A small maker of air manifolds assembles them by hand on ordinary benches. Wrong parts get picked, screws are left loose and leaking units slip through. It needs a two-station assembly and test cell for standing operators. At the first station the manifold is put together and screwed. At the second it is tested for leak and flow, and its code is read from above.

Only the parts due next should be open to the hand. The wrist must not take the tightening torque. Every reject must be registered as it is put aside. Each station needs an emergency stop within reach.

The manifold is 414 mm long, with a 16 × 34 mm body (34 upright), round ends of 28 mm, a 10 mm through bore, a downward socket for a 14 mm spigot at its middle, and rear branches. The customer's own tools push fittings onto these. Parts come in 500 × 300 × 230 mm boxes; rejects leave in two boxes of 600 × 400 × 270 mm.

Two cells a year are wanted, for a dry workshop with plain machines for repairs. The price should be in the middle range.

| Target | Value |
|---|---|
| Floor space, doors shut | 4.2 × 1.2 m |
| Goods lift to the workshop | 2.3 × 1.2 × 2.3 m high |
| Mass, empty | 600 kg at most |
| Work surface height | 850 to 1,000 mm |
| Screwdriving | 0.9 to 3.8 N m, 650 rpm |
| Side force from tightening | 20 N at most |
| Force to lower the tool | 15 N at most |
| Push on fittings | 100 N over 20 mm |
| Test air | up to 6 bar |
| Contents of four parts boxes | 150 N each |
| Load set down on the work surface | 150 N |
| Force of unguarded powered parts on a hand | 50 N at most |
| Code reader height adjustment | 120 mm |
| Hand protection | ISO 13855 |
| Supply | 230 V, 800 W; air at 6 bar |

The designer's answer:

### What the manifold and the hand impose

Three loads shape the cell: 3.8 N m at the screw, the push on the branches, and 6 bar inside a 10 mm bore. Held in the hand, 3.8 N m on a 38 mm tool body means 200 N of grip at its surface, so the tool needs support.

| Choice | Taken | Alternative, and why it loses |
|---|---|---|
| Frame | two benches, 2,040 and 1,330 mm, tied together | one 3,420 mm bench does not enter the 2.3 m lift |
| Profile | 60 × 60 | 40 × 40 of like section is (60/40)⁴ = 5 times softer |
| Part selection | powered lids | lamps point at a box but do not close the others |
| Tool support | column with a telescopic arm | a folding arm's elbow stands about 240 mm aside when drawn in, over the bins |
| Test seal | O-ring inside the bore | a 20 mm face seal is pushed back with 188 N, a 20 mm cylinder's whole thrust |

### Benches that pass the lift

The longest rail spans 1,920 mm. Table, filled bins, fixture and arm come to about 180 kg. With half of that spread on the rear rail and I ≈ 440,000 mm⁴, the sag is 5 × 880 × 1,920³ / (384 × 69,000 × 440,000) ≈ 3 mm. Most of this is constant load, so the fixture is aligned after the bins are on.

The tables are 15 mm aluminium plate. Cases hang from blind M5 threads whose drill points end 13.2 mm deep, so a 12 mm plate would be pierced.

### Only the right box open

Three boxes tilt by 30° behind the fixture; a fourth sits under a lid in the table. A second well is spare room. A full tilted box pushes on its cradle front with (150 + 14) × sin 30° = 82 N, its own weight included. That front lifts out of two hooks, so the box comes out without tools.

Each lid has a 20 mm air cylinder. The table lid is the worst case: it needs about 2.1 N m to start, and 70 % of the 158 N pull on a 22 mm lever gives 2.4 N m. An aluminium spine leads this force past the plastic sheet to the hinges. Closed by air, a bin lid would press with 188 × 30 / 378, plus 5 N of weight: about 20 N at its edge, but more than 50 N within about 150 mm of the hinge. Air therefore only opens the lids, and they close by weight alone: the table lid's 2.1 N m passes 50 N only within 2.1 / 50 = 42 mm of the hinge. Covers must keep fingers out there, under the lid as well as at hinge and cylinder, where air still does the opening: the rod draws in with up to 158 N, and the gap between its eye and the cylinder shuts from about 38 mm to 4 mm. How they clear a lid and a cylinder that swing through 70° has to be worked out. About 5 N lifts a shut lid, so the controller reports, from the reed switches, any lid lifted out of turn. Whether a table lid starts to fall from fully open has to be tested.

### Taking torque off the wrist

Screws along the manifold lie 394 to 453 mm from the column. The arm reaches 289 to 568 mm and lifts through 250 mm. It swings freely, so tightening becomes a side force: 3.8 / 0.289 = 13 N at the shortest reach.

If that force acts at the bit, 0.51 m below the rods, it twists them with 6.7 N m. Over their 35 mm spacing this is 190 N a rod. At full reach it is 97 N, but the overhang can put 97 × 376 / 77 = 470 N on a front ball bush, to be checked against its rating.

Drawn out, the arm bends the column with about 10 N m. On 20 mm shafting that is 32 × 10,000 / (π × 20³) = 13 MPa and about 1.8 mm of droop at the tool. A 16 mm column would droop about 4.5 mm.

Two balancers pull 22 N each, on opposite sides. A single rope, 50 mm off the axis, would tilt the carriage with 2.2 N m. Together they exceed the arm's 37 N, so it rises by itself onto a sprung park pin. If the pin misses its hole, its spring holds the arm more than 10 mm from a sensor with a 6 mm range, and the controller does not open the lids beside it.

The screwdriver has two 4.4:1 planetary stages. Full torque at full speed would take 259 W; its 90 W motor gives 3.8 N m only briefly, as the screw seats.

### Holding the manifold

Two acetal pads, 214 mm apart, carry the body in 16.2 mm slots. Tightening loads each with 3.8 / 0.214 = 18 N. A pin in the socket sets the position along the bench. Four swing clamps hold down with 90 N each.

The pusher has a 20 mm bore: 188 N in theory, 130 N counted, over 25 mm. Its plate has seven holes for the customer's tools. The pads' horns end 7 mm below the manifold's axis, so a push on the axis tips it with 1.3 N m against the clamps' 360 N × 8 mm = 2.9 N m. Counted at 70 %, the clamps hold 2.0 N m, so tools should push no more than 2,000 / 188 − 7 = 3.6 mm above the axis. The plate's holes lie 5 and 32 mm above it, so tools must reach down.

### Sealing a 10 mm bore

A 1.5 mm O-ring cord in a 1.2 mm gland is squeezed by 20 %. Six bar pushes back with only 47 N. The slide runs to its own stop and leaves 415 mm between the heads' shoulders, so the 414 mm manifold is never crushed and the slide's guide never carries full thrust.

### Keeping hands clear

Light curtains with 14 mm resolution cover both openings up to 1.84 m, about 170 mm from the nearest moving finger or slide. At 2,000 mm/s that leaves 85 ms for everything to stop.

A broken curtain vents the pusher or the seal slide, and any clamp not yet shut. Shut clamps stay fed while screws are driven. The pusher lets go when hands return, so fittings must hold by themselves. A light grid over each reject box registers what is dropped in.

### Making two cells a year

Nothing here pays for tooling, so the shapes suit saw, laser, press brake, router, mill and lathe. New pads, pins and seal heads need only the last two.

| Pieces | Material | Process and its demands |
|---|---|---|
| Posts, rails | aluminium 6063-T6 | sawn; most rails cross-drilled for hidden connectors |
| Tables | aluminium 6061-T6 | laser-cut, routed, drilled, tapped |
| Fixture plates, carriage, supports | aluminium 6061-T6 | milled; screw holes kept square to the faces |
| Column, slide rods | hardened shaft steel | bought ground; only the ends are worked |
| Guards, cabinet, cradles | steel DC01 | laser and fold; inside radius equals thickness |
| Fences, hinge strips | mild steel S235 | laser and fold |
| Bin trays | aluminium 5052-H32 | laser and fold |
| Lids, walls | PC | routed flat; walls sit in rubber channels |
| Pads, locating pin | acetal (POM) | turned; the pads' slots milled |
| Clamp fingers | steel C45 | milled, nickel-plated |
| Seal heads | stainless steel 303 | turned in two holdings; spanner flats milled |

Cylinders, curtains, balancers, screwdriver, leak tester, scanning head and controls are bought.

### Lines, assembly and service

Leads run in earthed trays under the tables and up through the cabinet floor. The arm's lead hangs in a free loop. Each cylinder port has its own 4 mm hose, except the rear ports of the lids' cylinders, which breathe through silencers.

Frames come first, then tables, bins, fixtures and arm, then instruments, walls and cabinet. The pusher's base and the test plate are aligned and screwed down, then each is reamed together with its table for two dowels. The holes go through, so the pins can be driven out.

### Check against the brief

| Target | Verdict |
|---|---|
| Floor space | met: about 3.76 × 1.05 m of 4.2 × 1.2 m |
| Lift | met: larger section 2.05 × 1.05 × 2.04 m in 2.3 × 1.2 × 2.3 m |
| Mass | met by estimate: 505 of 600 kg |
| Work surface | met: 925 mm, within 850 to 1,000 mm |
| Screwdriving | met by rating; full torque only as a short peak |
| Side force | met: 13 N at worst, of 20 N |
| Lowering force | to be tested: 7 N surplus lift plus about 4 N drag, of 15 N |
| Push | met: 130 N over 25 mm for 100 N over 20 mm |
| Test air | met for thrust: 47 N against 130 N; tightness to be tested; a regulator fed with 6 bar gives less, so the full 6 bar needs a booster or a higher supply |
| Parts boxes | to be tested at 150 N |
| Load on work surface | to be tested: a table lid sees about 10 MPa, but sags some 17 mm, so it needs light ribs; a thicker sheet would be too heavy for its cylinder |
| Force on a hand | missed near the lids' hinges, over 50 N within 42 mm, and at their cylinders' rods, which draw in with up to 158 N: both still need covers; a closing lid presses with about 5 N at the free edge |
| Reader height | met: 160 mm for 120 mm; reading the code is to be tested |
| ISO 13855 | to be tested: stopping within 85 ms, and reaching over the curtain at 1.84 m |
| Supply | met: screwdriver 400 + scanning head 150 + 24 V circuits 160 = about 710 W at peak, of 800 W |
| Emergency stops | met: one on each station's front rail, 260 mm to the left of its middle; the cabinet's alone would be about 0.9 m to the right of station 2's middle, more than an arm's length |
| Only the next parts open | open: 5 N lifts any other lid, which is only reported; the buyer must say whether each needs a latch |
| Rejects registered | missed for a manifold slid in flat from the front: 53 mm is open between box and beams, so a bar must close it; drops are to be tested, as each grid leaves 22 mm uncovered at either end, less than the manifold's 28 mm ends |
| Price | not costed: the parts list has to be priced |

Limits and open points: the arm's full lift is usable only near straight ahead, because its tail comes down on the bin stands when swung. Bin lid 1 and the left table lid share room and must move in turn. An emergency stop vents every cylinder, so an open lid may sink shut under its own weight. The throttle elbows on its cylinder must be set to keep that fall slow. The model does not yet include the finger covers, which the lids need before release.

design.py (build123d, millimetres) builds the pieces and their assembly, and ends with product, the parts list, where each made piece names the folder of its shop programs. Part 1 of 6:

FILE: design.py
"""Two-station assembly and test cell: a screwing station with lidded bins and a reaction arm, and a leak and flow test station."""
from collections import namedtuple
from contextlib import contextmanager
from math import acos, atan2, cos, degrees, pi, radians, sin, sqrt, tan

from build123d import *


UP, DOWN, RIGHT, LEFT, REAR, FRONT = (0, 0, 1), (0, 0, -1), (1, 0, 0), (-1, 0, 0), (0, 1, 0), (0, -1, 0)
SIDES = (-1, 1)

# ISO metric screws: pitch, clearance hole, counterbore, and heads as (diameter, height, key)
PITCH = {3: 0.5, 4: 0.7, 5: 0.8, 6: 1, 8: 1.25, 10: 1, 12: 1, 16: 2, 22: 1}
CLEARANCE = {3: 3.4, 4: 4.5, 5: 5.5, 6: 6.6, 8: 9}
COUNTERBORE = {3: 6.5, 4: 8, 5: 10, 6: 11, 8: 15}
CAP_HEAD = {3: (5.5, 3, 2.5), 4: (7, 4, 3), 5: (8.5, 5, 4), 6: (10, 6, 5), 8: (13, 8, 6)}
BUTTON_HEAD = {4: (7.6, 2.2, 2.5), 5: (9.5, 2.75, 3), 6: (10.5, 3.3, 4), 8: (14, 4.4, 5)}
NUT, NYLON_RING, WASHER, CLINCH = {5: (8, 4.7), 8: (13, 6.8), 16: (24, 14.8)}, {5: 1.5, 8: 2.4}, {5: (5.3, 10, 1), 8: (8.4, 16, 1.6)}, {4: (5.4, 7.9), 5: (6.4, 8.7)}
DOWEL_D, DOWEL_L, DOWEL_GRIP, LEAD_IN = 8, 20, 0.03, 0.5
EDGE_BREAK = 0.3  # on cut edges that a hand meets

# T-slot profile 60 x 60, slot 10
PROFILE, PROFILE_R, CORE = 60, 3, 28
HALF = PROFILE / 2
SLOT, LIP, SLOT_ROOM, SLOT_DEEP, SLOT_BEVEL = 10, 4.5, 20.2, 13.5, 2.5
VOID, VOID_AT = 15, 20  # hollow corners
BARREL_D, BARREL_AT, BARREL_DEEP, ANCHOR_D, ANCHOR_NECK = 17, 22.5, 48, 10, 8  # hidden connectors

# Frames: rail lengths, and the centre lines of posts and rails
POST_Z, POST_L = 75, 1850
LONG_1, SIDE_1, LONG_2, SIDE_2, FRONT_RAIL, FRAME_GAP = 1920, 845, 1210, 735, 880, 50
X1, Y1 = (HALF, HALF + PROFILE + LONG_1), (HALF, HALF + PROFILE + SIDE_1)
X2, Y2 = (X1[1] + PROFILE + FRAME_GAP, X1[1] + 2 * PROFILE + FRAME_GAP + LONG_2), (HALF, HALF + PROFILE + SIDE_2)
MID_1, MID_2 = sum(X1) / 2, sum(X2) / 2
Z_LOW, Z_MID, Z_BENCH, Z_REAR, Z_TOP = 235, 635, 880, 1620, POST_Z + POST_L - HALF
CROSS_X = FRONT_RAIL / 2 - HALF
BIN_RAIL_Y = 575
TIE_YS, TIE_SPAN = (200, 600), PROFILE + FRAME_GAP

# Wall panels
PANEL_T, PANEL_BITE = 4, 10
WALL_H, LOWER_H, UPPER_H = Z_TOP - Z_BENCH - PROFILE, Z_REAR - Z_BENCH - PROFILE, Z_TOP - Z_REAR - PROFILE

# Table tops; from here on x counts from the middle of the station
TABLE_T, TABLE_LAP, BLIND_THREAD = 15, 22, 9.5
UNDER = Z_BENCH + HALF
TABLE = UNDER + TABLE_T
WELL_Y = 357
BEARER_YS, BEARER_END, BEARER_SCREW, WELL_LAP = (10, 30), 950, (935, 20), (850, 340)  # the table runs on under both long edges of each table lid
TABLE_1_SCREWS = [(x, HALF) for x in (-395, 0, 395)] + [(s * CROSS_X, y) for s in SIDES for y in (560, 860)]
TABLE_2_SCREWS = [(x, HALF) for x in (-500, -250, 0, 250, 500)] + [(0, y) for y in (580, 760)]
SPARE_HOLES = [(-499, 429), (-237, 165), (-218, 193), (214, 286), (225, 240), (215, 196), (224, 166), (240, 165), (217, 104), (224, 89)]

# Light curtains, their guards, and the light grids of the reject bins
GUARD_L, GUARD_T, GUARD_Z, GUARD_OUT, GUARD_LEG = 1050, 2, 1390, 55, 58
GUARD_SCREWS = (-450, 0, 450)
CURTAIN_HOLE = 5.8  # ISO 273 coarse for M5: it takes up the scatter between the curtain's feet
CURTAIN_L, CURTAIN_FEET, CURTAIN_Y, GRID_L, GRID_FEET = 940, 312, -34, 560, 230
OPTIC, OPTIC_OFF, OPTIC_CAP, OPTIC_SCREWS = 28, 22, 15, 8

# Boxes, and the shelves under the table lids
BOX, REJECT_BIN, BOX_WALL, BOX_RIM = (300, 500, 230), (400, 600, 270), 3, 8
SHELF_W, SHELF_Y, SHELF_T, SHELF_X, SHELF_LIP, SHELF_SCREWS = 510, 405, 2, 700, 30, (-200, 200)
BOX_STOP, BOX_STOP_T, BOX_STOP_L, BOX_STOP_Y = 20, 3, 120, BOX[0] + 4

# Bin stands: the tray's floor is the origin, y runs up the slope
BIN_XS, BIN_Y, BIN_Z, BIN_TILT, LID_DROOP = (-710, -268, 288), 493, 1014, 30, 5
STAND_W, TRAY_L, TRAY_T, TRAY_SIDE, TRAY_LIP = 416, 502, 2, 42, 16
TRAY_SCREWS, TRAY_SCREW_Z = (240, 276), 22
CRADLE_L, CRADLE_H, CRADLE_T, CRADLE_LEDGE, CRADLE_Z = 400, 170, 1.5, 54, 3
BOX_Y = CRADLE_T
HOOK_Z, HOOK_H, HOOK_W, HOOK_PLAY, EAR, EAR_DROP = 140, 12, 6, 1, 10, 8  # the cradle's front lifts out of two hooks, and the box is drawn out forward
BAR_W, BAR_T, BAR_SCREWS = 40, 15, (10, 34)
UPRIGHT_W, UPRIGHT_T, UPRIGHT_Y, UPRIGHT_FEET = 60, 12, 705, (-18, 18)
COVER_T, COVER_GAP, COVER_SCREWS = 1.5, 6, (-60, 60)  # the gap lets the box's front rise 30 mm, over the tray's lip

# Lids: the hinge's axis is the origin, and the lid lies toward -y
LID_T, LID_GAP, LID_OPEN = 4, 2, 70
BIN_LID, TABLE_LID = (400, 378), (355, 446)
HINGE, HINGE_AXIS, HINGE_LEAF, HINGE_SUNK, HINGE_HOLES, HINGE_X = 60, 8, 6, 2.5, 18, 118
HINGE_Y = 372
HINGE_Z = BOX[2] + (HINGE_Y - BOX_Y) * tan(radians(LID_DROOP)) + (HINGE_AXIS + LID_T) / cos(radians(LID_DROOP))  # the lid rests on the box's rim
SPINE_T, SPINE_W, SPINE_L, SPINE_BAR = 3, 50, 205, (290, 24)  # under the lid, from the hinges to the cylinder's clevis
STRIP_W, STRIP_T, STRIP_DROP = 105, 3, 68
STRIP_WAY = (-42, 75)  # for the hoses
STRIP_SCREWS = (HALF - TABLE_LID[0] / 2, 0, TABLE_LID[0] / 2 - HALF)
CLEVIS_L, CLEVIS_GAP, CLEVIS_CHEEK, CLEVIS_PIN, CLEVIS_FLOOR, CLEVIS_SCREWS = 26, 16.4, 8.5, 30, 10, (-7, 7)
CLEVIS_W = CLEVIS_GAP + 2 * CLEVIS_CHEEK
PIN_D, PIN_L, PIVOT_Y = 8, 25, 20
PIVOT_Z = CLEVIS_PIN - HINGE_AXIS
RAM_BORE, RAM_STROKE, RAM_ROD, RAM_CAP, RAM_EYE = 20, 35, 8, 27, 16  # ISO 6432
RAM_BODY, RAM_SHUT = 71 + RAM_STROKE, 131 + RAM_STROKE
RAM_OUT = RAM_STROKE - 0.5
RAM_PORTS = (20.5, RAM_BODY - 8)

# Assembly fixture
BASE_L, BASE_YS, BASE_T = 456, (307, 530), 10
BASE_SCREWS, BASE_DOWELS = [(s * 120, y) for s in SIDES for y in (400, 470)], [(s * 215, 322) for s in SIDES]
GUIDE_X, GUIDE_Y, GUIDE_L, GUIDE_H, GUIDE_HOLES = 170, 359, 100, 16, (-40, 0, 40)  # miniature rail, size 15
RUNNER_Y, RUNNER_HOLES = 358, [(a * 12.5, b * 10) for a in SIDES for b in SIDES]
PUSHER_L, PUSHER_H, PUSHER_T, PUSHER_Y, PUSHER_STROKE = 410, 82, 10, 330, 25
PUSHER_AXIS, PUSHER_SCREWS = 11, [(-112, 20), (112, 20)]
PUSHER_TOOLING = [(x, 68) for x in (-174, -63, 0, 63, 174)] + [(-174, 41), (174, 41)]
CROSSHEAD = (380, 40, 30)
COMPACT, COMPACT_L, COMPACT_NOSE, COMPACT_HOLES = 35.5, 62, 6, 11  # ISO 21287, bore 20
ABUTMENT, ABUTMENT_FEET = (70, 15, 48), (-26, 26)
ABUTMENT_Y = PUSHER_Y + PUSHER_T + CROSSHEAD[1] + COMPACT_NOSE + COMPACT_L
HOOD_T, HOOD_FRONT, HOOD_STEP, HOOD_TOP, HOOD_DECK, HOOD_HOLES = 2, 341, 369, 98, 55, [(-185, 351), (185, 351)]
HOOD_LIP, HOOD_LIFT, HOOD_DRAW = 12, 8, 165  # with the pusher plate off, the hood is lifted over the abutment and drawn out from under the bins
HOOD_FOOT, HOOD_FOOT_X, HOOD_SCREWS = 26, 212, (355, 440)
PUSHER_PORTS = (6, COMPACT_L - 6)
PUSHER_HOSES = [(61, ABUTMENT_Y - z) for z in PUSHER_PORTS]
PUSHER_LEAD = (-45, ABUTMENT_Y - 20)
CLAMP_X, CLAMP_Y, CLAMP_BASE, CLAMP_AT = 107, 167, (92, 72, 15), (31, 22)
CLAMP_SCREW_X, CLAMP_SLOT, CLAMP_LEAD_X = 24, 14, 11  # each base is set along the work in two slots
CLAMP_BODY, CLAMP_H, CLAMP_ROD_TOP, CLAMP_HOLES, CLAMP_STROKE = 26, 58, 75, 9, 10
CLAMP_PORT_AT, CLAMP_WAY_X, CLAMP_WAY_L, FITTING_L, FITTING_ROOM, LINE_HOLE = 5, 24, 18, 16, 11.5, 9
FINGER_L, FINGER_W, FINGER_T, FINGER_FLATS, FINGER_SEAT = 53, 14, 10, 6, 3
# The work is a manifold 414 long, with a bore of 10 and ends 28 across. Its body lies in the slots of both rest pads, whose front horns take
# the pusher's thrust on its rear branches; a socket under its middle goes over the locating pin; the fingers land on it with 2 mm of stroke to spare
WORK_W, WORK_H, WORK_BORE, WORK_END, CLAMP_SPARE = 16, 34, 10, 28, 2
REST_D, REST_H, REST_HORN, REST_SLOT, REST_SCREWS = 28, CLAMP_ROD_TOP - FINGER_SEAT - CLAMP_STROKE + CLAMP_SPARE - WORK_H, 10, WORK_W + 0.2, (-7, 7)
LOCATOR_D, LOCATOR_H, LOCATOR_SPIGOT = 22, 30, (14, 8)
WINDOW_YS, WINDOW_L, WINDOW_W = (92, 238), 320, 11
EYE_XS, EYE_BAR, EYE_BAR_SCREWS = ((-62, 0, 62), (-110, 0, 110)), (370, 25, 12), (-174, 174)  # part sensors under the table

# Reaction arm: heights above the floor
COLUMN_X, COLUMN_Y, COLUMN_D = -17, 561, 20
SOCKET_D, SOCKET_H, SOCKET_FLANGE, SOCKET_FLANGE_H, SOCKET_DEEP, SOCKET_LEVER = 40, 245, 55, 25, 70, 228
SOCKET_SCREWS = [(a * 14, b * 14) for a in SIDES for b in SIDES]
CARRIAGE, CARRIAGE_H, CARRIAGE_Z, CARRIAGE_BORE = 40, 130, 1635, 22
BUSH_D, BUSH_L = 32, 42
KEEPER_T, KEEPER_SCREWS, YOKE_X = 5, [(a * 15.5, b * 15.5) for a in SIDES for b in SIDES], 50
BUFFER_H, STOP_BLOCK, STOP_NOTCH = 15, (48, 88, 25), (28, 7)
STOP_Z = CARRIAGE_Z + CARRIAGE_H + KEEPER_T + BUFFER_H
CARRIAGE_RECESS = (24, 100, 1)
PARK_PIN_AT, PARK_SENSOR_AT, PARK_PIN_D, PARK_GAP, PARK_SENSOR_L, PARK_CLEAR = (13, 29), (-13, 33), 5, 4.5, 45, 30
PLUNGER_M, PLUNGER_PITCH, PLUNGER_L, PLUNGER_STROKE, PLUNGER_GUIDE, PLUNGER_COLLAR = 12, 1.75, 51, 15, 8, (8, 4)  # the park pin is sprung
PARK_FACE = BUFFER_H - PARK_GAP  # the sensor and the plunger's sleeve end so far under the stop block, behind the buffer's travel
SET_COLLAR_D, SET_COLLAR_H, COLLAR_BUFFER = 32, 14, 5  # DIN 705, the lower end of the lift
TOP_BAR, TOP_BAR_Z, TOP_BAR_SEAT = (90, 30, 30), 2005, 12
COLUMN_Z = TABLE + SOCKET_H - SOCKET_DEEP
COLUMN_L = TOP_BAR_Z + TOP_BAR_SEAT - COLUMN_Z
BEAM_Z, BEAM_H, BEAM_T, BEAM_REACH = 1687, 50, 10, 200
BEAM_SCREWS = [(s * 14, z) for s in SIDES for z in (-2, 15)]
BLOCK_L, BLOCK_H, BLOCK_T, BLOCK_SCREWS, BLOCK_POCKET = 105, 60, 25, (-15, 15), (80, 24, 3)
ROD_D, ROD_Z, ROD_BUSH_D, ROD_BUSH_L, ROD_SEAT, ROD_BUFFER, REACH = 12, 17.5, 19, 28, 3, 5, 280
ROD_L = BLOCK_L + REACH + 2 * (ROD_BUFFER + ROD_SEAT)
END_W, END_T, DROP_KEY = 22, 12, 2  # the rod plates run 1.5 mm clear of the beam
DROP_GROOVE = END_W + 0.05
LEAD_CLIP_X, LEAD_CLIP_Z, LEAD_CLIP_EYE, LEAD_CLIP_T = -6.5, -95, (11, 0, 4.4), 1.3
LEAD_BOW = 15  # the lead bows over the slide block, and its loop hangs beside the beam
DROP_W, DROP_T, DROP_UPPER, DROP_LINK, DROP_LOWER, DROP_LAP, DROP_BEVEL, DROP_SCREWS = 40, 15, 130, 85, 122, 25, 2.5, (-10, 10)
COLLAR_D, COLLAR_BORE, COLLAR_T, COLLAR_OFF, COLLAR_GAP, COLLAR_SCREWS, COLLAR_UP = 60, 32, 18, 56, 1, (-20, 20), 15
TOOL_X = CARRIAGE / 2 + BEAM_T + BLOCK_T / 2
TOOL_Y = -(BEAM_REACH + ROD_BUFFER + END_T + DROP_T - DROP_KEY + COLLAR_OFF)
TOOL_Z = BEAM_Z + BLOCK_H / 2 - DROP_UPPER - DROP_LINK - DROP_LOWER + 2 * DROP_LAP + COLLAR_UP
TOOL_D, TOOL_BORE, BIT_SEAT = 38, 32, 215
BIT_L = 50  # long enough to be 20 mm below the work's top before the arm's tail comes down to a bin stand
TOOL_TIP = BIT_SEAT + BIT_L
LIFT, SWING = TOOL_Z - TOOL_TIP - TABLE - 5, 60  # the bit stops 5 mm over the table
MODULE, SUN, PLANET, RING, PLANET_W = 0.5, 15, 18, 51, 7  # two planetary stages
STAGE, ORBIT, STAGE_ZS = 1 + RING / SUN, MODULE * (SUN + PLANET) / 2, (-185, -174)
LEAD_R, LEAD_TOP, PLUG_Z, CLIP_EYE = 30, 185, 100, (8, 28)
BALANCER_D, BALANCER_T, BALANCER_X, BALANCER_Z, DRUM_R, DRUM_BEARINGS = 100, 36, 23, 1943, 32, (18, 26)
BALANCER_LUG = TOP_BAR_Z + TOP_BAR[2] / 2 - BALANCER_Z

# Touch panels
HMI, HMI_DEEP, HMI_T, HMI_PLAY, HMI_WINDOW, HMI_BEZEL = 300, 115, 1.5, 1.2, (222, 172), (240, 190)
HMI_BACK_T, HMI_BACK_W, HMI_LIP, HMI_SCREWS, HMI_POST_SCREWS, HMI_CABLE = 2, 290, 22, (-100, 100), (-100, 100), (70, -50)
HMI_LUG, HMI_LUG_T, HMI_LUG_Z, HMI_LUG_SCREW = 25, 4, 70, 15
HMI_LUG_SCREWS = [(s * (HMI / 2 - HMI_T - HMI_LUG_SCREW), HMI_LUG_Z) for s in SIDES]
MOUNT, MOUNT_X, MOUNT_SCREWS, MOUNT_TAPS, MOUNT_TAP_Z = (130, 12, 60), 388, (-52, 52), (-32, 32), 22
HMI_1_Z = (Z_TOP + Z_REAR) / 2 + MOUNT_TAP_Z
HMI_POST, HMI_POST_L, HMI_2_Z = (103, 468), 657, 1433
WEDGE, WEDGE_W, WEDGE_LAND, WEDGE_SCREW, WEDGE_FEET = 60, 56, 8, 38, [(18, -16), (18, 16)]

# Start switches
WAND_W, WAND_T, WAND_OUT, WAND_DROP, WAND_SCREWS = 45, 5, 42, 70, [(-10, -55), (10, -55)]

# Emergency stops of the two stations, on their front rails
HALT_X, HALT_BOX, HALT_SCREWS, HALT_SEAT, HALT_PLUG = -260, (84, 40, 25), (-31, 31), 18, 12

# Test fixture: x counts from the middle of station 2, y from the fixture's axis
TEST_XS, TEST_Y, TEST_W, TEST_T, TEST_AXIS = (-334, 236), 165, 200, 12, 115
TEST_SCREWS, TEST_DOWELS = [(x, s * 84) for x in (-300, 202) for s in SIDES], [(-113, -5), (-65, 77)]
TEST_SPARES = [(-64, -4), (-116, 78)]
SUPPORT_XS, SUPPORT, NOTCH, SUPPORT_FEET = (-152, 163), (20, 100, 123), WORK_END + 0.4, (-30, 30)
STANDOFF_D, STANDOFF_L, STANDOFF_Y, STANDOFF_Z = 16, 52, 32, 111
END_STOP = (12, 90, 30)
FLAG_X, FLAG_Y, FLAG_W, FLAG_H, FLAG_T, FLAG_FOOT, FLAG_SCREWS = 61, 49, 38, 121, 5, 38, [(-27, -9), (-27, 9)]
PROBE_AT, PROBE_SCREWS = (98, 45), (-12, 12)
RISER_X, RISER, RISER_FOOT, RISER_W = -283, (90, 88, 42), 12, 50
RISER_SCREWS, SEAL_SLIDE_SCREWS = [(a * 32, b * 35) for a in SIDES for b in SIDES], [(-30, -17), (10, 17)]
SEAL_SLIDE_H, SEAL_FACE, SEAL_STROKE = 35, 28, 20
SEAL_POST_W, SEAL_POST_T, SEAL_POST_SCREWS = 36, 12, [(-10, 18), (10, 18)]
SEAL_D, SEAL_L, SEAL_BORE, SEAL_SPIGOT, SEAL_SPIGOT_L = 22, 16.5, 4.2, WORK_BORE - 0.1, 8  # the slide runs to its own stop, and leaves the work 1 mm between the heads
SEAL_FLATS, SEAL_FLATS_L = 19, 9  # for a spanner
O_RING, O_GROOVE_D, O_GROOVE_W, O_GROOVE_AT = (7.5, 1.5), 7.6, 2, 4  # the work's bore squeezes the ring by a fifth; at 6 bar the air pushes back with 47 N

# Beam head and instruments
HEAD_X, HEAD_Y, HEAD_Z, HEAD_W, HEAD_H, HEAD_L, HEAD_LENS = -142, 89, 1295, 98, 93, 430, 75
LIFTER_Y, LIFTER_Z, LIFTER, LIFTER_PAD, LIFTER_TRAVEL = 348, 985, (42, 76, 455), 9, (-120, 40)
LIFTER_X = HEAD_X - HEAD_W / 2 - LIFTER_PAD - LIFTER[0] / 2
ANGLE, ANGLE_T, ANGLE_L, ANGLE_SCREWS, ANGLE_AT = 60, 8, 70, (-20, 20), 40
STAND_T, STAND_XS, STAND_FOOT, STAND_ZS, STAND_SCREWS, STAND_FEET = 20, (-95, 20), 60, (125, 360), (160, 320), (-83, -47)
TESTER_AT, TESTER = (-470, 364), (250, 165, 138)
CONTROLLER_AT, CONTROLLER = (424, 355), (122, 400, 270)
TESTER_SCREWS, CONTROLLER_SCREWS = [(-90, 80), (90, 80)], [(0, 60), (0, 260)]

# Reject bins
REJECT_X, FENCE_X, FENCE_H, FENCE_T, FENCE_LEDGE = 297, 226, 346, 3, 55
FENCE_L, GRID_Z = BIN_RAIL_Y + HALF, 326
FENCE_RUNNER, BIN_STOP, BIN_STOP_T, BIN_STOP_SCREWS = 75, (120, (-20, 70)), 4, (-40, 40)
CLEAT, CLEAT_T, CLEAT_L, CLEAT_HOLE = 40, 5, 56, 24

# Cabinet: the origin is its lower front corner next to the frame
CABINET, CABINET_T, CABINET_OFF, CABINET_Z = (300, 600, 800), 1.5, 20, 855
CABINET_Y = (HALF + BIN_RAIL_Y - CABINET[1]) / 2
CABINET_X = X2[1] + HALF + CABINET_OFF
DOOR_DEEP, DOOR_GAP, DOOR_AJAR, DOOR_OPEN, KNUCKLE_D, KNUCKLE_L, KNUCKLE_ZS = 10, 1, 14, 231, 12, 30, (150, 650)
JAMB, JAMB_T, JAMB_L = 15, 1.5, CABINET[2] - 2 * CABINET_T - 1
BUTTONS, STOP_BUTTON, BUTTON_HOLE = [(77, 382), (152, 382), (227, 382), (114, 300)], (190, 300), 22.5  # IEC 60947-5-1
GUSSET, GUSSET_T, GUSSET_TIP, GUSSET_WALL, GUSSET_SEAT = 305, 3, 12, (60, 240), (90, 250)
LINTEL_L = CABINET[1] - 2 * (CABINET_T + JAMB) - 1
GASKET_W, GASKET_H, GASKET_IN = 10, 13, 4  # the shut door squeezes it to 9.5
LOCK_Y, LOCK_HOLE, LOCK_FLATS, LOCK_L, CAM_L, CAM_T = 45 - CABINET[1], 22.5, 20.2, 18, 40, 4  # two keyed locks, their cams behind the front post
LOCK_GRIP = DOOR_DEEP + DOOR_GAP + JAMB
ISOLATOR_AT, ISOLATOR_DEEP, ISOLATOR_PEG = (180, CABINET[1], 500), 60, (0, 20, 0)  # worked and padlocked from outside
STAY_Z, STAY_D, STAY_L = GUARD_Z - CABINET_Z, 24, CABINET_OFF - GUARD_T
PLATE, PLATE_T, PLATE_OFF = (490, 750), 2.5, 15  # mounting plate and all that is on it
PLATE_Y = 335
PLATE_SCREWS = [(a * 225, b * 360) for a in SIDES for b in SIDES]
DIN_LONG, DIN_SHORT, DIN_H, DIN_END = 480, 116, 7.5, 12  # EN 60715 rail 35 x 7.5
DIN_RAILS = [(DIN_LONG, 0, 295), (DIN_SHORT, 184, 10), (DIN_SHORT, 184, -120), (DIN_SHORT, 184, -240)]
DIN_UNITS = {"Power supply": (60, 110, 105), "Controller": (110, 100, 75), "Bus module": (45, 100, 75), "Safety relay": (23, 100, 105), "Network switch": (30, 100, 70),
             "Circuit breaker": (36, 85, 68), "Contactor": (45, 70, 75), "Fuse module": (45, 90, 80), "Terminal row": (110, 90, 60)}  # width, height, depth
DIN_ROWS = [["Safety relay"] * 3 + ["Network switch", "Bus module", "Controller", "Fuse module", "Power supply"], ["Circuit breaker"] * 2, ["Contactor"] * 2, ["Terminal row"]]
DATA_PORTS = [(x, z) for x in (-7, 7) for z in (14, 34)]  # in the underside of the network switch and of the bus module
INLET_AT, INLET_HOLE, INLET_DEEP, INLET_SCREWS = (235, 420, 0), 44, 16, [(a * 23.5, b * 23.5) for a in SIDES for b in SIDES]  # in the floor, out of the door's swing
EARTH_AT, PLATE_EARTH_AT, DOOR_EARTH_AT = (250, 570, CABINET_T), (80, -330, PLATE_T), (DOOR_DEEP - CABINET_T, -60, 60)
ENTRY_AT, ENTRY, ENTRY_SCREWS = (115, 500), (146, 50), (-85, 85)
ENTRY_WAYS = [(x, y) for x in range(-64, 65, 16) for y in (-15, 0, 15)]

# Services under the tables
DUCT_Y, DUCT_W, DUCT_H, DUCT_T, DUCT_LIP, DUCT_SHORT = 475, 96, 55, 1, 18, 20
DUCT_1, DUCT_2 = X1[1] - MID_1 - CROSS_X + PROFILE, X2[1] - X2[0] + PROFILE
VALVES, VALVE_PITCH, VALVE_W, VALVE_PORTS = 10, 19, 80, (-10, -22)
THROTTLE_L = 25
INPUT_W, INPUT_XS, JUNCTION_XS = 40, range(-66, 67, 12), range(-30, 31, 12)
SERVICES_1 = {"Valve terminal": (-190, 620, 110), "Input box": (190, 620, 95), "Driver controller": (190, 820, 80), "Junction box": (-120, 820, 60)}  # x, y, half the span of the screws
SERVICES_2 = {"Test valves": (-300, 700, 50), "Input box": (200, 740, 95)}
AIR_UNIT_X, AIR_UNIT_SCREWS = -300, (-102, 102)
WAY_D, GROMMET_D = 24, 20
WAYS_1 = [(x - (STAND_W + UPRIGHT_T) / 2, UPRIGHT_Y + 48) for x in BIN_XS] + [(0, 885)]
WAYS_2 = [(-470, 600), (173, 515), (300, 700), (-365, 230), (98, 300)]
LUG_Y, TABLE_TAG_X, TRAY_TAG_IN, TRAY_TAG_Z = DUCT_Y - DUCT_W, -110, 55, -30  # earth bonds, from each frame's right side rail

# ---------------------------------------------------------------- parts list and features

ALU, EXTRUDED, ALU_SHEET, STEEL, GALVANISED = "aluminium 6061-T6", "aluminium 6063-T6", "aluminium 5052-H32", "steel DC01", "galvanised steel DX51D"
SILVER, RED, BLACK = "anodised aluminium", "#c01414 anodised aluminium", "#1e1e20 anodised aluminium"
GREY, WHITE, GREEN, BLUE, ORANGE = "#c9c7cc paint", "#f2f0f4 paint", "#9ad046 paint", "#b0b4d4 paint", "#d6946e paint"
PIECES, HOLES = {}, []
Bore = namedtuple("Bore", "kind d at way depth through sunk_d sunk pitch", defaults=[0])


def title(make):
    return make.__name__.removeprefix("make_").replace("_", " ").capitalize()


def made(material, finish):
    """Enters a piece that the shop makes in the parts list."""
    def enter(make):
        PIECES[title(make)] = {"folder": make.__name__.removeprefix("make_"), "material": material, "finish": finish}
        return make
    return enter


def bought(name, material, finish, grams, **more):
    """Enters a bought piece in the parts list."""
    def enter(make):
        PIECES[title(make)] = {"bought": name, "material": material, "finish": finish, "grams": grams, **more}
        return make
    return enter


def male(d, z0, z1, pitch=None):
    return [{"male": True, "d": d, "pitch": pitch or PITCH[d], "from": [0, 0, z0], "to": [0, 0, z1]}]


def at(point, z=UP, x=None):
    return Plane(tuple(point), x_dir=x, z_dir=z).location


def span(size, middle=0):
    return middle - size / 2, middle + size / 2


def slab(xs, ys, zs, mode=Mode.ADD):
    """A box between limits; a single number is a size about zero."""
    limits = [v if isinstance(v, tuple) else span(v) for v in (xs, ys, zs)]
    with Locations(tuple((a + b) / 2 for a, b in limits)):
        Box(*(abs(b - a) for a, b in limits), mode=mode)


def peg(d, start, way, length, mode=Mode.ADD):
    with Locations(at(Vector(start) + Vector(way) * length / 2, way)):
        Cylinder(d / 2, length, mode=mode)


def disc(d, z0, z1, mode=Mode.ADD):
    peg(d, (0, 0, z0), UP, z1 - z0, mode)


def hexagon(flats, z0, z1, mode=Mode.ADD):
    with BuildSketch(Plane.XY.offset(z0)) as section:
        RegularPolygon(flats / 2, 6, major_radius=False)
    extrude(section.sketch, z1 - z0, mode=mode)


def outline(plane, corners):
    """A sketch through corners (x, y), or (x, y, radius) where they are rounded."""
    with BuildSketch(plane) as sketch:
        with BuildLine():
            Polyline(*[c[:2] for c in corners], close=True)
        make_face()
        for x, y, radius in (c for c in corners if len(c) == 3):
            fillet(sketch.vertices().sort_by_distance((x, y, 0))[0], radius)
    return sketch.sketch


def prism(plane, corners, length, mode=Mode.ADD):
    extrude(outline(plane, corners), length, dir=plane.z_dir, mode=mode)


def turned(corners, mode=Mode.ADD):
    """A body of revolution about z through corners (radius, z)."""
    revolve(outline(Plane.XZ, corners), Axis.Z, mode=mode)


def sleeve(bore, d, z0, z1, edge=0.3):
    turned([(bore / 2, z0), (d / 2 - edge, z0), (d / 2, z0 + edge), (d / 2, z1 - edge), (d / 2 - edge, z1), (bore / 2, z1)])


def folded(plane, t, length, path):
    """Sheet of thickness t folded square along path, its middle line; the inside radius is t."""
    points = [Vector(p) for p in path]
    ways = [(b - a).normalized() for a, b in zip(points, points[1:])]
    skins = {side: [] for side in SIDES}
    for k, point in enumerate(points):
        near = ways[max(k - 1, 0):k + 1]
        turn = near[0].cross(near[-1]).Z
        for side, skin in skins.items():
            corner = point + sum((Vector(-w.Y, w.X) for w in near), Vector()) * side * t / 2
            skin.append((corner.X, corner.Y, t if turn * side > 0 else 2 * t) if len(near) == 2 else (corner.X, corner.Y))
    prism(plane.offset(-length / 2), skins[-1] + skins[1][::-1], length)


def flange(a, b, out, up, height, t):
    """A flange on the edge a-b of a sheet's outer face: the sheet runs along out and turns toward up."""
    edge = Vector(b) - Vector(a)
    with BuildSketch(Plane(a, x_dir=out, z_dir=Vector(out).cross(Vector(up)))) as section:
        with BuildLine():
            RadiusArc((0, 0), (2 * t, 2 * t), -2 * t)
            Polyline((2 * t, 2 * t), (2 * t, height), (t, height), (t, 2 * t))
            RadiusArc((t, 2 * t), (0, t), t)
            Line((0, t), (0, 0))
        make_face()
    extrude(section.sketch, edge.length, dir=edge.normalized())


def cut_edges(sheet, t):
    """The outline of a sheet of thickness t, on both its faces."""
    cuts = sheet.faces().filter_by(lambda face: 2 * face.area < t * face.outer_wire().length)
    return cuts.edges().filter_by(lambda edge: edge.length > 1.1 * t)


def break_edges(edges):
    """These edges are deburred by hand, before the coat."""
    chamfer(edges, EDGE_BREAK)


def pilot(hole):
    """Diameter and depth of the drill that starts a hole."""
    if hole.kind == "tap":
        return round(hole.d - hole.pitch + 0.01, 1), hole.depth + 3 * hole.pitch
    return (round(hole.d) - 0.25, hole.depth + 1) if hole.kind == "ream" else (hole.d, hole.depth)


def sink(holes):
    """Cuts like holes; a blind one ends in its drill's point."""
    hole = holes[0]
    d, depth = pilot(hole)
    mouth = [(hole.sunk_d / 2, 0), (hole.sunk_d / 2, hole.sunk), (hole.d / 2, hole.sunk)] if hole.sunk else [(hole.d / 2, 0)]
    end = [(0, hole.depth)] if hole.through else [(d / 2, hole.depth), (d / 2, depth), (0, depth + 0.3 * d)]
    section = outline(Plane.XZ, list(dict.fromkeys([(0, 0), *mouth, (hole.d / 2, hole.depth), *end])))
    cutter = Solid.revolve(section.face(), 360, Axis.Z)
    add([at(h.at, h.way) * cutter for h in holes], mode=Mode.SUBTRACT)
    HOLES.extend(holes)


def drilled(d, points, way, depth, through=True, sunk_d=0, sunk=0):
    sink([Bore("drill", d, p, way, depth, through, sunk_d, sunk) for p in points])


def cleared(m, points, way, depth, sunk=0):
    drilled(CLEARANCE[m], points, way, depth, True, COUNTERBORE[m], sunk)


def tapped(m, points, way, depth, through=False, pitch=None):
    sink([Bore("tap", m, p, way, depth, through, 0, 0, pitch or PITCH[m]) for p in points])


def reamed(d, points, way, depth, through=True):
    sink([Bore("ream", d, p, way, depth, through, 0, 0) for p in points])


def level(points, z, x0=0, y0=0):
    return [(x0 + x, y0 + y, z) for x, y in points]


def teeth(count, z0, z1, phase=0.0, inner=False):
    """An involute gear of 20 degrees, or the room inside a ring gear."""
    pitch_r = MODULE * count / 2
    base_r = pitch_r * cos(radians(20))
    root_r, tip_r = (pitch_r - 0.7 * MODULE, pitch_r + 1.2 * MODULE) if inner else (pitch_r - 1.25 * MODULE, pitch_r + 0.9 * MODULE)
    roll = lambda r: tan(acos(min(base_r / r, 1))) - acos(min(base_r / r, 1))
    half = (pi * MODULE / 4 + (0.02 if inner else -0.02)) / pitch_r + roll(pitch_r)
    flank = [(r, half - roll(r)) for r in sorted({root_r, max(root_r, base_r), pitch_r, tip_r})]
    tooth = [(r, -a) for r, a in flank] + flank[::-1]
    turns = [2 * pi * (k + phase) / count for k in range(count)]
    prism(Plane.XY.offset(z0), [(r * cos(t + a), r * sin(t + a)) for t in turns for r, a in tooth], z1 - z0, Mode.SUBTRACT if inner else Mode.ADD)


# ---------------------------------------------------------------- standard parts

def shank(d, length):
    turned([(0, 0), (d / 2, 0), (d / 2, 0.1 * d - length), (0.4 * d, -length), (0, -length)])


def make_cap_screw(d, length):
    across, high, key = CAP_HEAD[d]
    with BuildPart() as screw:
        shank(d, length)
        turned([(0, 0), (across / 2, 0), (across / 2, 0.9 * high), (0.45 * across, high), (0, high)])
        hexagon(key, 0.45 * high, high, Mode.SUBTRACT)
    return screw.part


def make_button_screw(d, length):
    across, high, key = BUTTON_HEAD[d]
    with BuildPart() as screw:
        shank(d, length)
        with BuildSketch(Plane.XZ):
            with BuildLine():
                Polyline((0.25 * across, high), (0, high), (0, 0), (across / 2, 0), (across / 2, 0.15 * high))
                RadiusArc((across / 2, 0.15 * high), (0.25 * across, high), -0.6 * across)
            make_face()
        revolve(axis=Axis.Z)
        hexagon(key, 0.4 * high, high, Mode.SUBTRACT)
    return screw.part


def make_set_screw(d, length):
    with BuildPart() as screw:
        shank(d, length)
        hexagon(d / 2, -d / 2, 0, Mode.SUBTRACT)
    return screw.part


def make_nut(d):
    flats, high = NUT[d]
    with BuildPart() as nut:
        hexagon(flats, 0, high)
        disc(d, 0, high, Mode.SUBTRACT)
    return nut.part


def make_lock_nut(d):
    flats, high = NUT[d]
    with BuildPart() as nut:
        hexagon(flats, 0, high)
        disc(0.9 * flats, high, high + NYLON_RING[d])
        disc(d, 0, high + NYLON_RING[d], Mode.SUBTRACT)
    return nut.part


def make_clinch_nut(d):
    hole, body = CLINCH[d]
    with BuildPart() as nut:
        turned([(d / 2, -0.9), (hole / 2, -0.9), (hole / 2, 0), (body / 2, 0), (body / 2, 2), (d / 2, 2)])
    return nut.part


def make_washer(d):
    bore, outside, thick = WASHER[d]
    with BuildPart() as washer:
        disc(outside, 0, thick)
        disc(bore, 0, thick, Mode.SUBTRACT)
    return washer.part


def make_dowel():
    with BuildPart() as dowel:
        sleeve(0, DOWEL_D, 0, DOWEL_L, 0.6)
    return dowel.part


# ---------------------------------------------------------------- frames

def profile(length, connectors=True, open_foot=False):
    """A length of T-slot profile along z, with a cross hole for a connector's barrel near each end."""
    floor = HALF - SLOT_DEEP
    side = [(HALF, SLOT / 2), (HALF - LIP, SLOT / 2), (HALF - LIP, SLOT_ROOM / 2), (floor + SLOT_BEVEL, SLOT_ROOM / 2), (floor, SLOT_ROOM / 2 - SLOT_BEVEL)]
    with BuildPart() as bar:
        with BuildSketch():
            RectangleRounded(PROFILE, PROFILE, PROFILE_R)
            Circle(CORE / 2, mode=Mode.SUBTRACT)
            with PolarLocations(0, 4):
                Polygon(*side, *[(x, -y) for x, y in side[::-1]], align=None, mode=Mode.SUBTRACT)
            with GridLocations(2 * VOID_AT, 2 * VOID_AT, 2, 2):
                RectangleRounded(VOID, VOID, PROFILE_R, mode=Mode.SUBTRACT)
        extrude(amount=length)
        if open_foot:
            break_edges(bar.faces().sort_by(Axis.Z)[0].outer_wire().edges())
        if connectors:
            drilled(BARREL_D, [(HALF, 0, BARREL_AT), (HALF, 0, length - BARREL_AT)], LEFT, BARREL_DEEP, through=False)
    return bar.part


@made(EXTRUDED, SILVER)
def make_post():
    return profile(POST_L, connectors=False, open_foot=True)


@made(EXTRUDED, SILVER)
def make_assembly_long_rail():
    return profile(LONG_1)


@made(EXTRUDED, SILVER)
def make_assembly_side_rail():
    return profile(SIDE_1)


@made(EXTRUDED, SILVER)
def make_front_rail():
    return profile(FRONT_RAIL, connectors=False)


@made(EXTRUDED, SILVER)
def make_front_strut():
    return profile(Z_BENCH - Z_MID - PROFILE)


@made(EXTRUDED, SILVER)
def make_test_long_rail():
    return profile(LONG_2)


@made(EXTRUDED, SILVER)
def make_test_side_rail():
    return profile(SIDE_2)


@made(EXTRUDED, SILVER)
def make_cabinet_strut():
    return profile(Z_BENCH - Z_LOW - PROFILE)


@made(EXTRUDED, SILVER)
def make_panel_post():
    return profile(HMI_POST_L, connectors=False)


@bought("profile connector barrel 17 mm, slot 10", "mild steel", "zinc steel", 42)
def make_connector_barrel():
    end = HALF - SLOT_DEEP
    with BuildPart() as barrel:
        sleeve(0, BARREL_D - 0.05, -end, end, 0.6)
        drilled(ANCHOR_D + 0.05, [(BARREL_D / 2, 0, 0)], LEFT, BARREL_D)
        tapped(8, [(0, 0, end)], DOWN, end, through=True)
    return barrel.part


@bought("profile connector clamp anchor, hammer head, slot 10", "mild steel", "zinc steel", 28)
def make_connector_anchor():
    r, neck = ANCHOR_D / 2 - 0.05, ANCHOR_NECK / 2
    with BuildPart() as anchor:
        turned([(0, -LIP), (r, -LIP), (r, BARREL_AT - 4.3), (neck, BARREL_AT - 3.3), (neck, BARREL_AT + 3.2), (r, BARREL_AT + 4.2), (r, 33), (neck, 34), (0, 34)])
        slab(SLOT - 0.05, 19.5, (-LIP - 5, -LIP))
        sleeve(0, CORE - 0.5, 1, 7, 1)  # centres it in the rail's core
    return anchor.part


def hammer_nut(d):
    """The profile's face is z = 0 and its slot runs along x."""
    with BuildPart() as nut:
        disc(19.5, -LIP - 6, -LIP)
        slab(9.8, 20, (-LIP - 6, -LIP), Mode.INTERSECT)
        disc(9.7, -LIP, 2.5 - LIP)
        tapped(d, [(0, 0, 2.5 - LIP)], DOWN, 8.5, through=True)
    return nut.part


@bought("hammer nut M6 for profile 60, slot 10, zinc-plated", "mild steel", "zinc steel", 8)
def make_hammer_nut():
    return hammer_nut(6)


@bought("hammer nut M8 for profile 60, slot 10, zinc-plated", "mild steel", "zinc steel", 7)
def make_large_hammer_nut():
    return hammer_nut(8)


@bought("self-tapping threaded sleeve, M30 x 2 outside and M16 inside, for profile core 28", "mild steel", "zinc steel", 135,
        threads=[{"male": True, "d": CORE + 2, "pitch": -2, "from": [0, 0, 0], "to": [0, 0, 30]}])
def make_foot_sleeve():
    with BuildPart() as bush:
        sleeve(0, CORE + 2, -1, 30, 1)
        hexagon(36, -3, 0)
        tapped(16, [(0, 0, -3)], UP, 33, through=True)
    return bush.part


@bought("swivel machine foot, dished plate 80, spindle M16 x 100 with hexagon 24, 800 kg", "mild steel", "zinc steel", 330, threads=male(16, 35, 135))
def make_levelling_foot():
    with BuildPart() as foot:
        turned([(0, 0), (40, 0), (40, 5, 2), (14, 15, 4), (12, 20), (7, 20), (7, 27), (8, 27), (8, 134), (7, 135), (0, 135)])
        hexagon(24, 26, 35)
    return foot.part


@bought("end cap for profile 60 x 60", "PA6", "#d5d7e6 plastic", 14)
def make_end_cap():
    with BuildPart() as cap:
        with BuildSketch():
            RectangleRounded(PROFILE, PROFILE, PROFILE_R)
        extrude(amount=3)
        chamfer(cap.edges().group_by(Axis.Z)[-1], 1)
        barbs = [(r, z) for low in (-12, -8, -4) for r, z in ((CORE / 2 - 0.7, low), (CORE / 2 + 0.04, low + 2), (CORE / 2 + 0.04, low + 3), (CORE / 2 - 0.7, low + 3))]
        turned([(CORE / 2 - 2, -12), *barbs, (CORE / 2 - 0.7, 1), (CORE / 2 - 2, 1)])  # the barbs stand 0.3 further out when free
        for size in ((2, PROFILE), (PROFILE, 2)):
            slab(*size, (-12, 0), Mode.SUBTRACT)  # four springy fingers
    return cap.part


@made(ALU, SILVER)
def make_frame_tie():
    with BuildPart() as tie:
        slab(TIE_SPAN + 40, 40, (0, 6))
        cleared(8, [(x, 0, 6) for x in span(TIE_SPAN)], DOWN, 6)
    return tie.part


def wall_panel(width, height, ways=()):
    """A panel for an opening of that size; the rail over it is set to its height."""
    with BuildPart() as panel:
        slab(width + 2 * PANEL_BITE, height + 2 * PANEL_BITE, PANEL_T)
        for way in ways:
            peg(WAY_D, (*way, -PANEL_T / 2), UP, PANEL_T, Mode.SUBTRACT)  # for a cable or a screwdriver
    return panel.part


@made("PC", "#ded3e1 plastic")
def make_assembly_side_panel():
    return wall_panel(SIDE_1, WALL_H)


@made("PC", "#e3e3e3 plastic")
def make_lower_rear_panel():
    return wall_panel(LONG_1, LOWER_H)


@made("PC", "#bebebe plastic")
def make_upper_rear_panel():
    return wall_panel(LONG_1, UPPER_H, [(MOUNT_X + x, MOUNT_TAP_Z + z) for x, z in (HMI_CABLE, *HMI_LUG_SCREWS)])


@made("PC", "#ded3e1 plastic")
def make_test_side_panel():
    return wall_panel(SIDE_2, WALL_H)


@made("PC", "#bebebe plastic")
def make_test_rear_panel():
    return wall_panel(LONG_2, WALL_H)


def glazing_strip(length):
    """A rubber channel that takes up the panel's tolerance and its growth with heat; x points into the slot. The level strips run on into the posts."""
    with BuildPart() as strip:
        slab((0, SLOT_DEEP), SLOT, length)
        slab((0, PANEL_BITE), PANEL_T, length, Mode.SUBTRACT)
    return strip.part


@made("rubber", "black rubber")
def make_wall_strip():
    return glazing_strip(WALL_H)


@made("rubber", "black rubber")
def make_lower_strip():
    return glazing_strip(LOWER_H)


@made("rubber", "black rubber")
def make_upper_strip():
    return glazing_strip(UPPER_H)


@made("rubber", "black rubber")
def make_assembly_long_strip():
    return glazing_strip(LONG_1 + 2 * SLOT_DEEP)


@made("rubber", "black rubber")
def make_assembly_side_strip():
    return glazing_strip(SIDE_1 + 2 * SLOT_DEEP)


@made("rubber", "black rubber")
def make_test_long_strip():
    return glazing_strip(LONG_2 + 2 * SLOT_DEEP)


@made("rubber", "black rubber")
def make_test_side_strip():
    return glazing_strip(SIDE_2 + 2 * SLOT_DEEP)


# ---------------------------------------------------------------- tables, shelves and boxes

UPRIGHT_XS = [x + s * (STAND_W + UPRIGHT_T) / 2 for x in BIN_XS for s in SIDES]
CLAMPS = [(s * (CLAMP_X + k * CLAMP_AT[0]), CLAMP_Y + k * CLAMP_AT[1], s, k) for s in SIDES for k in SIDES]  # x, y, side, front or rear
CLAMP_PORTS = [(-CLAMP_PORT_AT, CLAMP_PORT_AT), (CLAMP_PORT_AT, -CLAMP_PORT_AT)]
CLAMP_FEET = [(-CLAMP_HOLES, -CLAMP_HOLES), (CLAMP_HOLES, CLAMP_HOLES)]
STAND_Y = LIFTER_Y + LIFTER[1] / 2
BELOW_1 = ([(x, UPRIGHT_Y + y) for x in UPRIGHT_XS for y in UPRIGHT_FEET]
           + [(COLUMN_X + x, COLUMN_Y + y) for x, y in SOCKET_SCREWS] + [(0, CLAMP_Y)])  # screws from below
BELOW_2 = ([(LIFTER_X + x, STAND_Y + STAND_T / 2) for x in STAND_FEET]
           + [(HMI_POST[0] + s * (HALF + x), HMI_POST[1] + y) for s in SIDES for x, y in WEDGE_FEET]
           + [(TESTER_AT[0] + x, TESTER_AT[1] + y) for x, y in TESTER_SCREWS]
           + [(CONTROLLER_AT[0] + x, CONTROLLER_AT[1] + y) for x, y in CONTROLLER_SCREWS])


def both_halves(right):
    return right + [(-x, *rest) for x, *rest in right[::-1]]


def rear_corner(width, depth):
    """A table's edge round a rear post."""
    x, y = width / 2 - 1, PROFILE + depth - 1
    return [(x + TABLE_LAP, y), (x, y), (x, y + TABLE_LAP)]


def service_screws(services, rail_x):
    """Those of the cases that hang under a table, and of its earth tag."""
    return [(x + s * half, y) for x, y, half in services.values() for s in SIDES] + [(rail_x + TABLE_TAG_X, LUG_Y)]


def diagonal(side, x):
    """Two places on a clamp base, level with its cylinders; with x positive they lie on the cylinders' sides."""
    return [(k * side * x, k * CLAMP_AT[1]) for k in SIDES]

@made(ALU, "#f4f4f4 anodised aluminium")
def make_assembly_table():
    edge, (front, rear), (lap_x, lap_y) = FRONT_RAIL / 2, BEARER_YS, WELL_LAP
    bearer = [(edge, front, 4), (BEARER_END, front), (BEARER_END, rear), (edge, rear, 8)]
    well = [(edge, lap_y, 8), (lap_x, lap_y), (lap_x, WELL_Y, 8), (LONG_1 / 2 - 1 + TABLE_LAP, WELL_Y)]
    with BuildPart() as table:
        prism(Plane.XY, both_halves([(edge, 0), *bearer, *well, *rear_corner(LONG_1, SIDE_1)]), TABLE_T)
        with BuildSketch():
            with Locations([(0, y) for y in WINDOW_YS]):
                SlotOverall(WINDOW_L, WINDOW_W)
            with Locations(WAYS_1):
                Circle(WAY_D / 2)
            with Locations([(s * CLAMP_X + x, CLAMP_Y + y) for s in SIDES for x, y in diagonal(s, CLAMP_WAY_X)]):
                SlotCenterToCenter(CLAMP_WAY_L, WAY_D)  # for each clamp's fittings and lead
        extrude(amount=TABLE_T, mode=Mode.SUBTRACT)
        cleared(8, level(TABLE_1_SCREWS, TABLE_T), DOWN, TABLE_T, sunk=9)
        cleared(6, level(BELOW_1, TABLE_T), DOWN, TABLE_T)
        tapped(8, level(BASE_SCREWS + SPARE_HOLES, TABLE_T), DOWN, TABLE_T, through=True)
        tapped(5, level(both_halves([BEARER_SCREW]), TABLE_T), DOWN, TABLE_T, through=True)
        for side in SIDES:
            tapped(6, level(diagonal(side, -CLAMP_SCREW_X), TABLE_T, side * CLAMP_X, CLAMP_Y), DOWN, TABLE_T, through=True)
        reamed(DOWEL_D - DOWEL_GRIP, level(BASE_DOWELS, TABLE_T), DOWN, TABLE_T)  # in one pass with the fixture
        drilled(LINE_HOLE, level([*PUSHER_HOSES, PUSHER_LEAD], TABLE_T), DOWN, TABLE_T)
        shelves = [(s * SHELF_X + x, SHELF_Y + SHELF_LIP / 2) for s in SIDES for x in SHELF_SCREWS]
        tapped(5, level(shelves + service_screws(SERVICES_1, X1[1] - MID_1) + [(x, y) for x in EYE_BAR_SCREWS for y in WINDOW_YS], 0), UP, BLIND_THREAD)
    return table.part


@made(ALU, "#f4f4f4 anodised aluminium")
def make_test_table():
    edge = LONG_2 / 2 - 1
    with BuildPart() as table:
        prism(Plane.XY, both_halves([(edge, 0), (edge, PROFILE + 1), (edge + TABLE_LAP, PROFILE + 1), *rear_corner(LONG_2, SIDE_2)]), TABLE_T)
        with BuildSketch():
            with Locations(WAYS_2):
                Circle(WAY_D / 2)
        extrude(amount=TABLE_T, mode=Mode.SUBTRACT)
        cleared(8, level(TABLE_2_SCREWS, TABLE_T), DOWN, TABLE_T, sunk=9)
        cleared(6, level(BELOW_2, TABLE_T), DOWN, TABLE_T)
        tapped(8, level(TEST_SCREWS, TABLE_T, 0, TEST_Y), DOWN, TABLE_T, through=True)
        reamed(DOWEL_D - DOWEL_GRIP, level(TEST_DOWELS, TABLE_T, 0, TEST_Y), DOWN, TABLE_T)  # in one pass with the fixture
        tapped(5, level(service_screws(SERVICES_2, X2[1] - MID_2), 0), UP, BLIND_THREAD)
    return table.part


def grommet(hole, wall):
    """It is pushed in toward -z, cone first."""
    with BuildPart() as ring:
        r = hole / 2
        turned([(r - 2.5, -4), (r - 1, -4), (r + 1, -0.5), (r + 1, 0), (r, 0), (r, wall), (r + 2.5, wall), (r + 2.5, wall + 2), (r - 2.5, wall + 2, 1)])
    return ring.part


@bought("push-in cable grommet, hole 20, bore 15, flange 25, wall 2", "rubber EPDM", "grey rubber", 1.5)
def make_grommet():
    return grommet(GROMMET_D, SHELF_T)


@bought("push-in cable grommet, hole 20, bore 15, flange 25, wall 3", "rubber EPDM", "#e4e4e4 rubber", 2)
def make_strip_grommet():
    return grommet(GROMMET_D, STRIP_T)


@bought("push-in cable grommet, hole 24, bore 19, flange 29, wall 15", "rubber EPDM", "#f0f0f0 rubber", 4)
def make_table_grommet():
    return grommet(WAY_D, TABLE_T)


SHELF_WAYS = [(s * (LONG_1 / 2 - STRIP_W + STRIP_WAY[1] - SHELF_X), SHELF_Y, UNDER - Z_MID - PROFILE) for s in SIDES]


@made(STEEL, WHITE)
def make_shelf():
    m, top = SHELF_T / 2, UNDER - Z_MID - HALF
    with BuildPart() as shelf:
        folded(Plane.YZ, SHELF_T, SHELF_W, [(PROFILE + m, -45), (PROFILE + m, -m), (SHELF_Y - m, -m), (SHELF_Y - m, top - m), (SHELF_Y + SHELF_LIP, top - m)])
        break_edges(cut_edges(shelf, SHELF_T))
        cleared(6, [(x, PROFILE, -HALF) for x in SHELF_SCREWS], REAR, SHELF_T)
        drilled(GROMMET_D, SHELF_WAYS, FRONT, SHELF_T)
        cleared(5, [(x, SHELF_Y + SHELF_LIP / 2, top) for x in SHELF_SCREWS], DOWN, SHELF_T)
    return shelf.part


@made("mild steel S235", WHITE)
def make_box_stop():
    with BuildPart() as angle:
        slab((0, BOX_STOP), BOX_STOP_L, (0, BOX_STOP_T))
        slab((0, BOX_STOP_T), BOX_STOP_L, (0, BOX_STOP))
    return angle.part


def open_box(width, length, height):
    with BuildPart() as box:
        slab(width, length, (0, height))
        fillet(box.edges().filter_by(Axis.Z), BOX_WALL)
        slab(width - 2 * BOX_WALL, length - 2 * BOX_WALL, (BOX_WALL, height - BOX_WALL), Mode.SUBTRACT)
        slab(width - 2 * BOX_RIM, length - 2 * BOX_RIM, (BOX_WALL, height), Mode.SUBTRACT)
    return box.part


@bought("straight-walled stacking box 500 x 300 x 230", "PP", "#d9666e plastic", 1450)
def make_parts_box():
    return open_box(*BOX)


@bought("straight-walled stacking box 600 x 400 x 270", "PP", "#d9666e plastic", 2150)
def make_reject_bin():
    return open_box(*REJECT_BIN)


# ---------------------------------------------------------------- light curtains and grids

def optic_screws(feet):
    return [s * feet + k * OPTIC_SCREWS for s in SIDES for k in SIDES]


@made(STEEL, GREY)
def make_curtain_guard():
    with BuildPart() as guard:
        folded(Plane.XY, GUARD_T, GUARD_L, [(-GUARD_T / 2, GUARD_LEG), (-GUARD_T / 2, -GUARD_OUT), (GUARD_LEG, -GUARD_OUT)])
        break_edges(cut_edges(guard, GUARD_T))
        cleared(6, [(0, HALF, z) for z in GUARD_SCREWS], LEFT, GUARD_T)
        drilled(CURTAIN_HOLE, [(0, CURTAIN_Y, z) for z in optic_screws(CURTAIN_FEET)], LEFT, GUARD_T)
    return guard.part


def optic(length, feet):
    """A light curtain's stick along z, on two feet that stand on x = 0; its window looks along x."""
    with BuildPart() as stick:
        slab((OPTIC_OFF, OPTIC_OFF + OPTIC), OPTIC, length)
        fillet(stick.edges().filter_by(Axis.Z), 4)
        slab((OPTIC_OFF + OPTIC - 1, OPTIC_OFF + OPTIC), 14, length, Mode.SUBTRACT)
        for side in SIDES:
            slab((0, OPTIC_OFF), 18, span(32, side * feet))
        tapped(5, [(0, 0, z) for z in optic_screws(feet)], RIGHT, 10)
    return stick.part


CURTAIN = "safety light curtain, type 4, 900 mm, 14 mm resolution, 24 V 4 W, emitter or receiver"
GRID = "light grid 540 mm, 24 V 2 W, emitter or receiver"


@bought(CURTAIN, "aluminium", "black paint", 900)
def make_light_curtain():
    return optic(CURTAIN_L, CURTAIN_FEET)


@bought(GRID, "aluminium", "black paint", 520)
def make_light_grid():
    return optic(GRID_L, GRID_FEET)


def optic_cap():
    with BuildPart() as cap:
        slab(OPTIC, OPTIC, (0, OPTIC_CAP))
        fillet(cap.edges().filter_by(Axis.Z), 4)
        disc(12, OPTIC_CAP - 4, OPTIC_CAP, Mode.SUBTRACT)  # M12 socket
    return cap.part


@bought(CURTAIN, "PC", "#e0c010 plastic", 12)
def make_curtain_cap():
    return optic_cap()


@bought(GRID, "PC", "#e0c010 plastic", 12)
def make_grid_cap():
    return optic_cap()


@made("mild steel S235", "#e4dce6 paint")
def make_bin_fence():
    m = FENCE_T / 2
    with BuildPart() as fence:
        folded(Plane.XZ, FENCE_T, FENCE_L, [(FENCE_RUNNER, m), (m, m), (m, FENCE_H - m), (FENCE_LEDGE, FENCE_H - m)])  # the bin slides on the lower ledge
        break_edges(cut_edges(fence, FENCE_T))
        cleared(5, [(0, y, GRID_Z) for y in optic_screws(GRID_FEET)], RIGHT, FENCE_T)
    return fence.part


@made("mild steel S235", "#e4dce6 paint")
def make_fence_cleat():
    with BuildPart() as cleat:
        slab((0, CLEAT), CLEAT_L, (0, CLEAT_T))
        slab((0, CLEAT_T), CLEAT_L, (0, CLEAT))
        cleared(8, [(CLEAT_HOLE, 0, CLEAT_T)], DOWN, CLEAT_T)
    return cleat.part


@made("mild steel S235", "#e4dce6 paint")
def make_bin_stop():
    with BuildPart() as plate:
        slab(BIN_STOP[0], (0, BIN_STOP_T), BIN_STOP[1])
        fillet(plate.edges().filter_by(Axis.Y), 5)
        cleared(6, [(x, 0, 0) for x in BIN_STOP_SCREWS], REAR, BIN_STOP_T)
    return plate.part


@made("mild steel S235", WHITE)
def make_switch_bracket():
    m = WAND_T / 2
    with BuildPart() as bracket:
        folded(Plane.YZ, WAND_T, WAND_W, [(PROFILE - 5, -m), (m - WAND_OUT, -m), (m - WAND_OUT, -WAND_DROP)])
        break_edges(cut_edges(bracket, WAND_T))
        cleared(6, [(x, HALF, 0) for x, _ in WAND_SCREWS], DOWN, WAND_T)
        tapped(4, [(x, -WAND_OUT, z) for x, z in WAND_SCREWS], REAR, WAND_T, through=True)
    return bracket.part


@bought("limit switch with spring wand, EN 50047, 1 NO + 1 NC, 24 V 3 A", "PA6-GF30", "#a9acc4 plastic", 95)
def make_start_switch():  # the wand bends to trip it
    with BuildPart() as switch:
        slab(31, (-30, 0), (-WAND_DROP, -8))
        fillet(switch.edges().filter_by(Axis.Y), 4)
        slab(22, (-32, -30), (-48, -14))
        for d, length in ((22, 12), (9, 45), (5, 100)):
            peg(d, (0, -15, -8), UP, length)
        cleared(4, [(x, -30, z) for x, z in WAND_SCREWS], REAR, 30, sunk=4)
    return switch.part


@bought("emergency stop station for profile, 84 x 40 x 52, twist release, 2 NC, 24 V 2 A, M12 plug", "PA6", "#c0281e plastic", 65)
def make_emergency_stop_station():
    length, width, height = HALT_BOX
    with BuildPart() as station:
        slab(length, width, (0, height))
        fillet(station.edges().filter_by(Axis.Z), 6)
        disc(20, height, height + 14)
        disc(32, height + 14, height + 27)  # the mushroom latches, and opens both contacts in the box
        fillet(station.edges().sort_by(Axis.Z)[-1], 3)
        peg(12, (length / 2, 0, height / 2), RIGHT, HALT_PLUG)
        cleared(6, [(x, 0, height) for x in HALT_SCREWS], DOWN, height, sunk=height - HALT_SEAT)
    return station.part


# ---------------------------------------------------------------- bin stands and lids

SLOPE = Pos(0, BIN_Y, BIN_Z) * Rot(BIN_TILT, 0, 0)
BIN_HINGE = SLOPE * Pos(0, HINGE_Y, HINGE_Z)
BAR_Z = -HINGE_AXIS - BAR_T / 2
HINGE_XS = [s * HINGE_X + k * HINGE_HOLES for s in SIDES for k in SIDES]


def spot(frame, point):
    return tuple((frame * Pos(*point)).position)


def heading(frame, way):
    return tuple(Vector(spot(frame, way)) - frame.position)
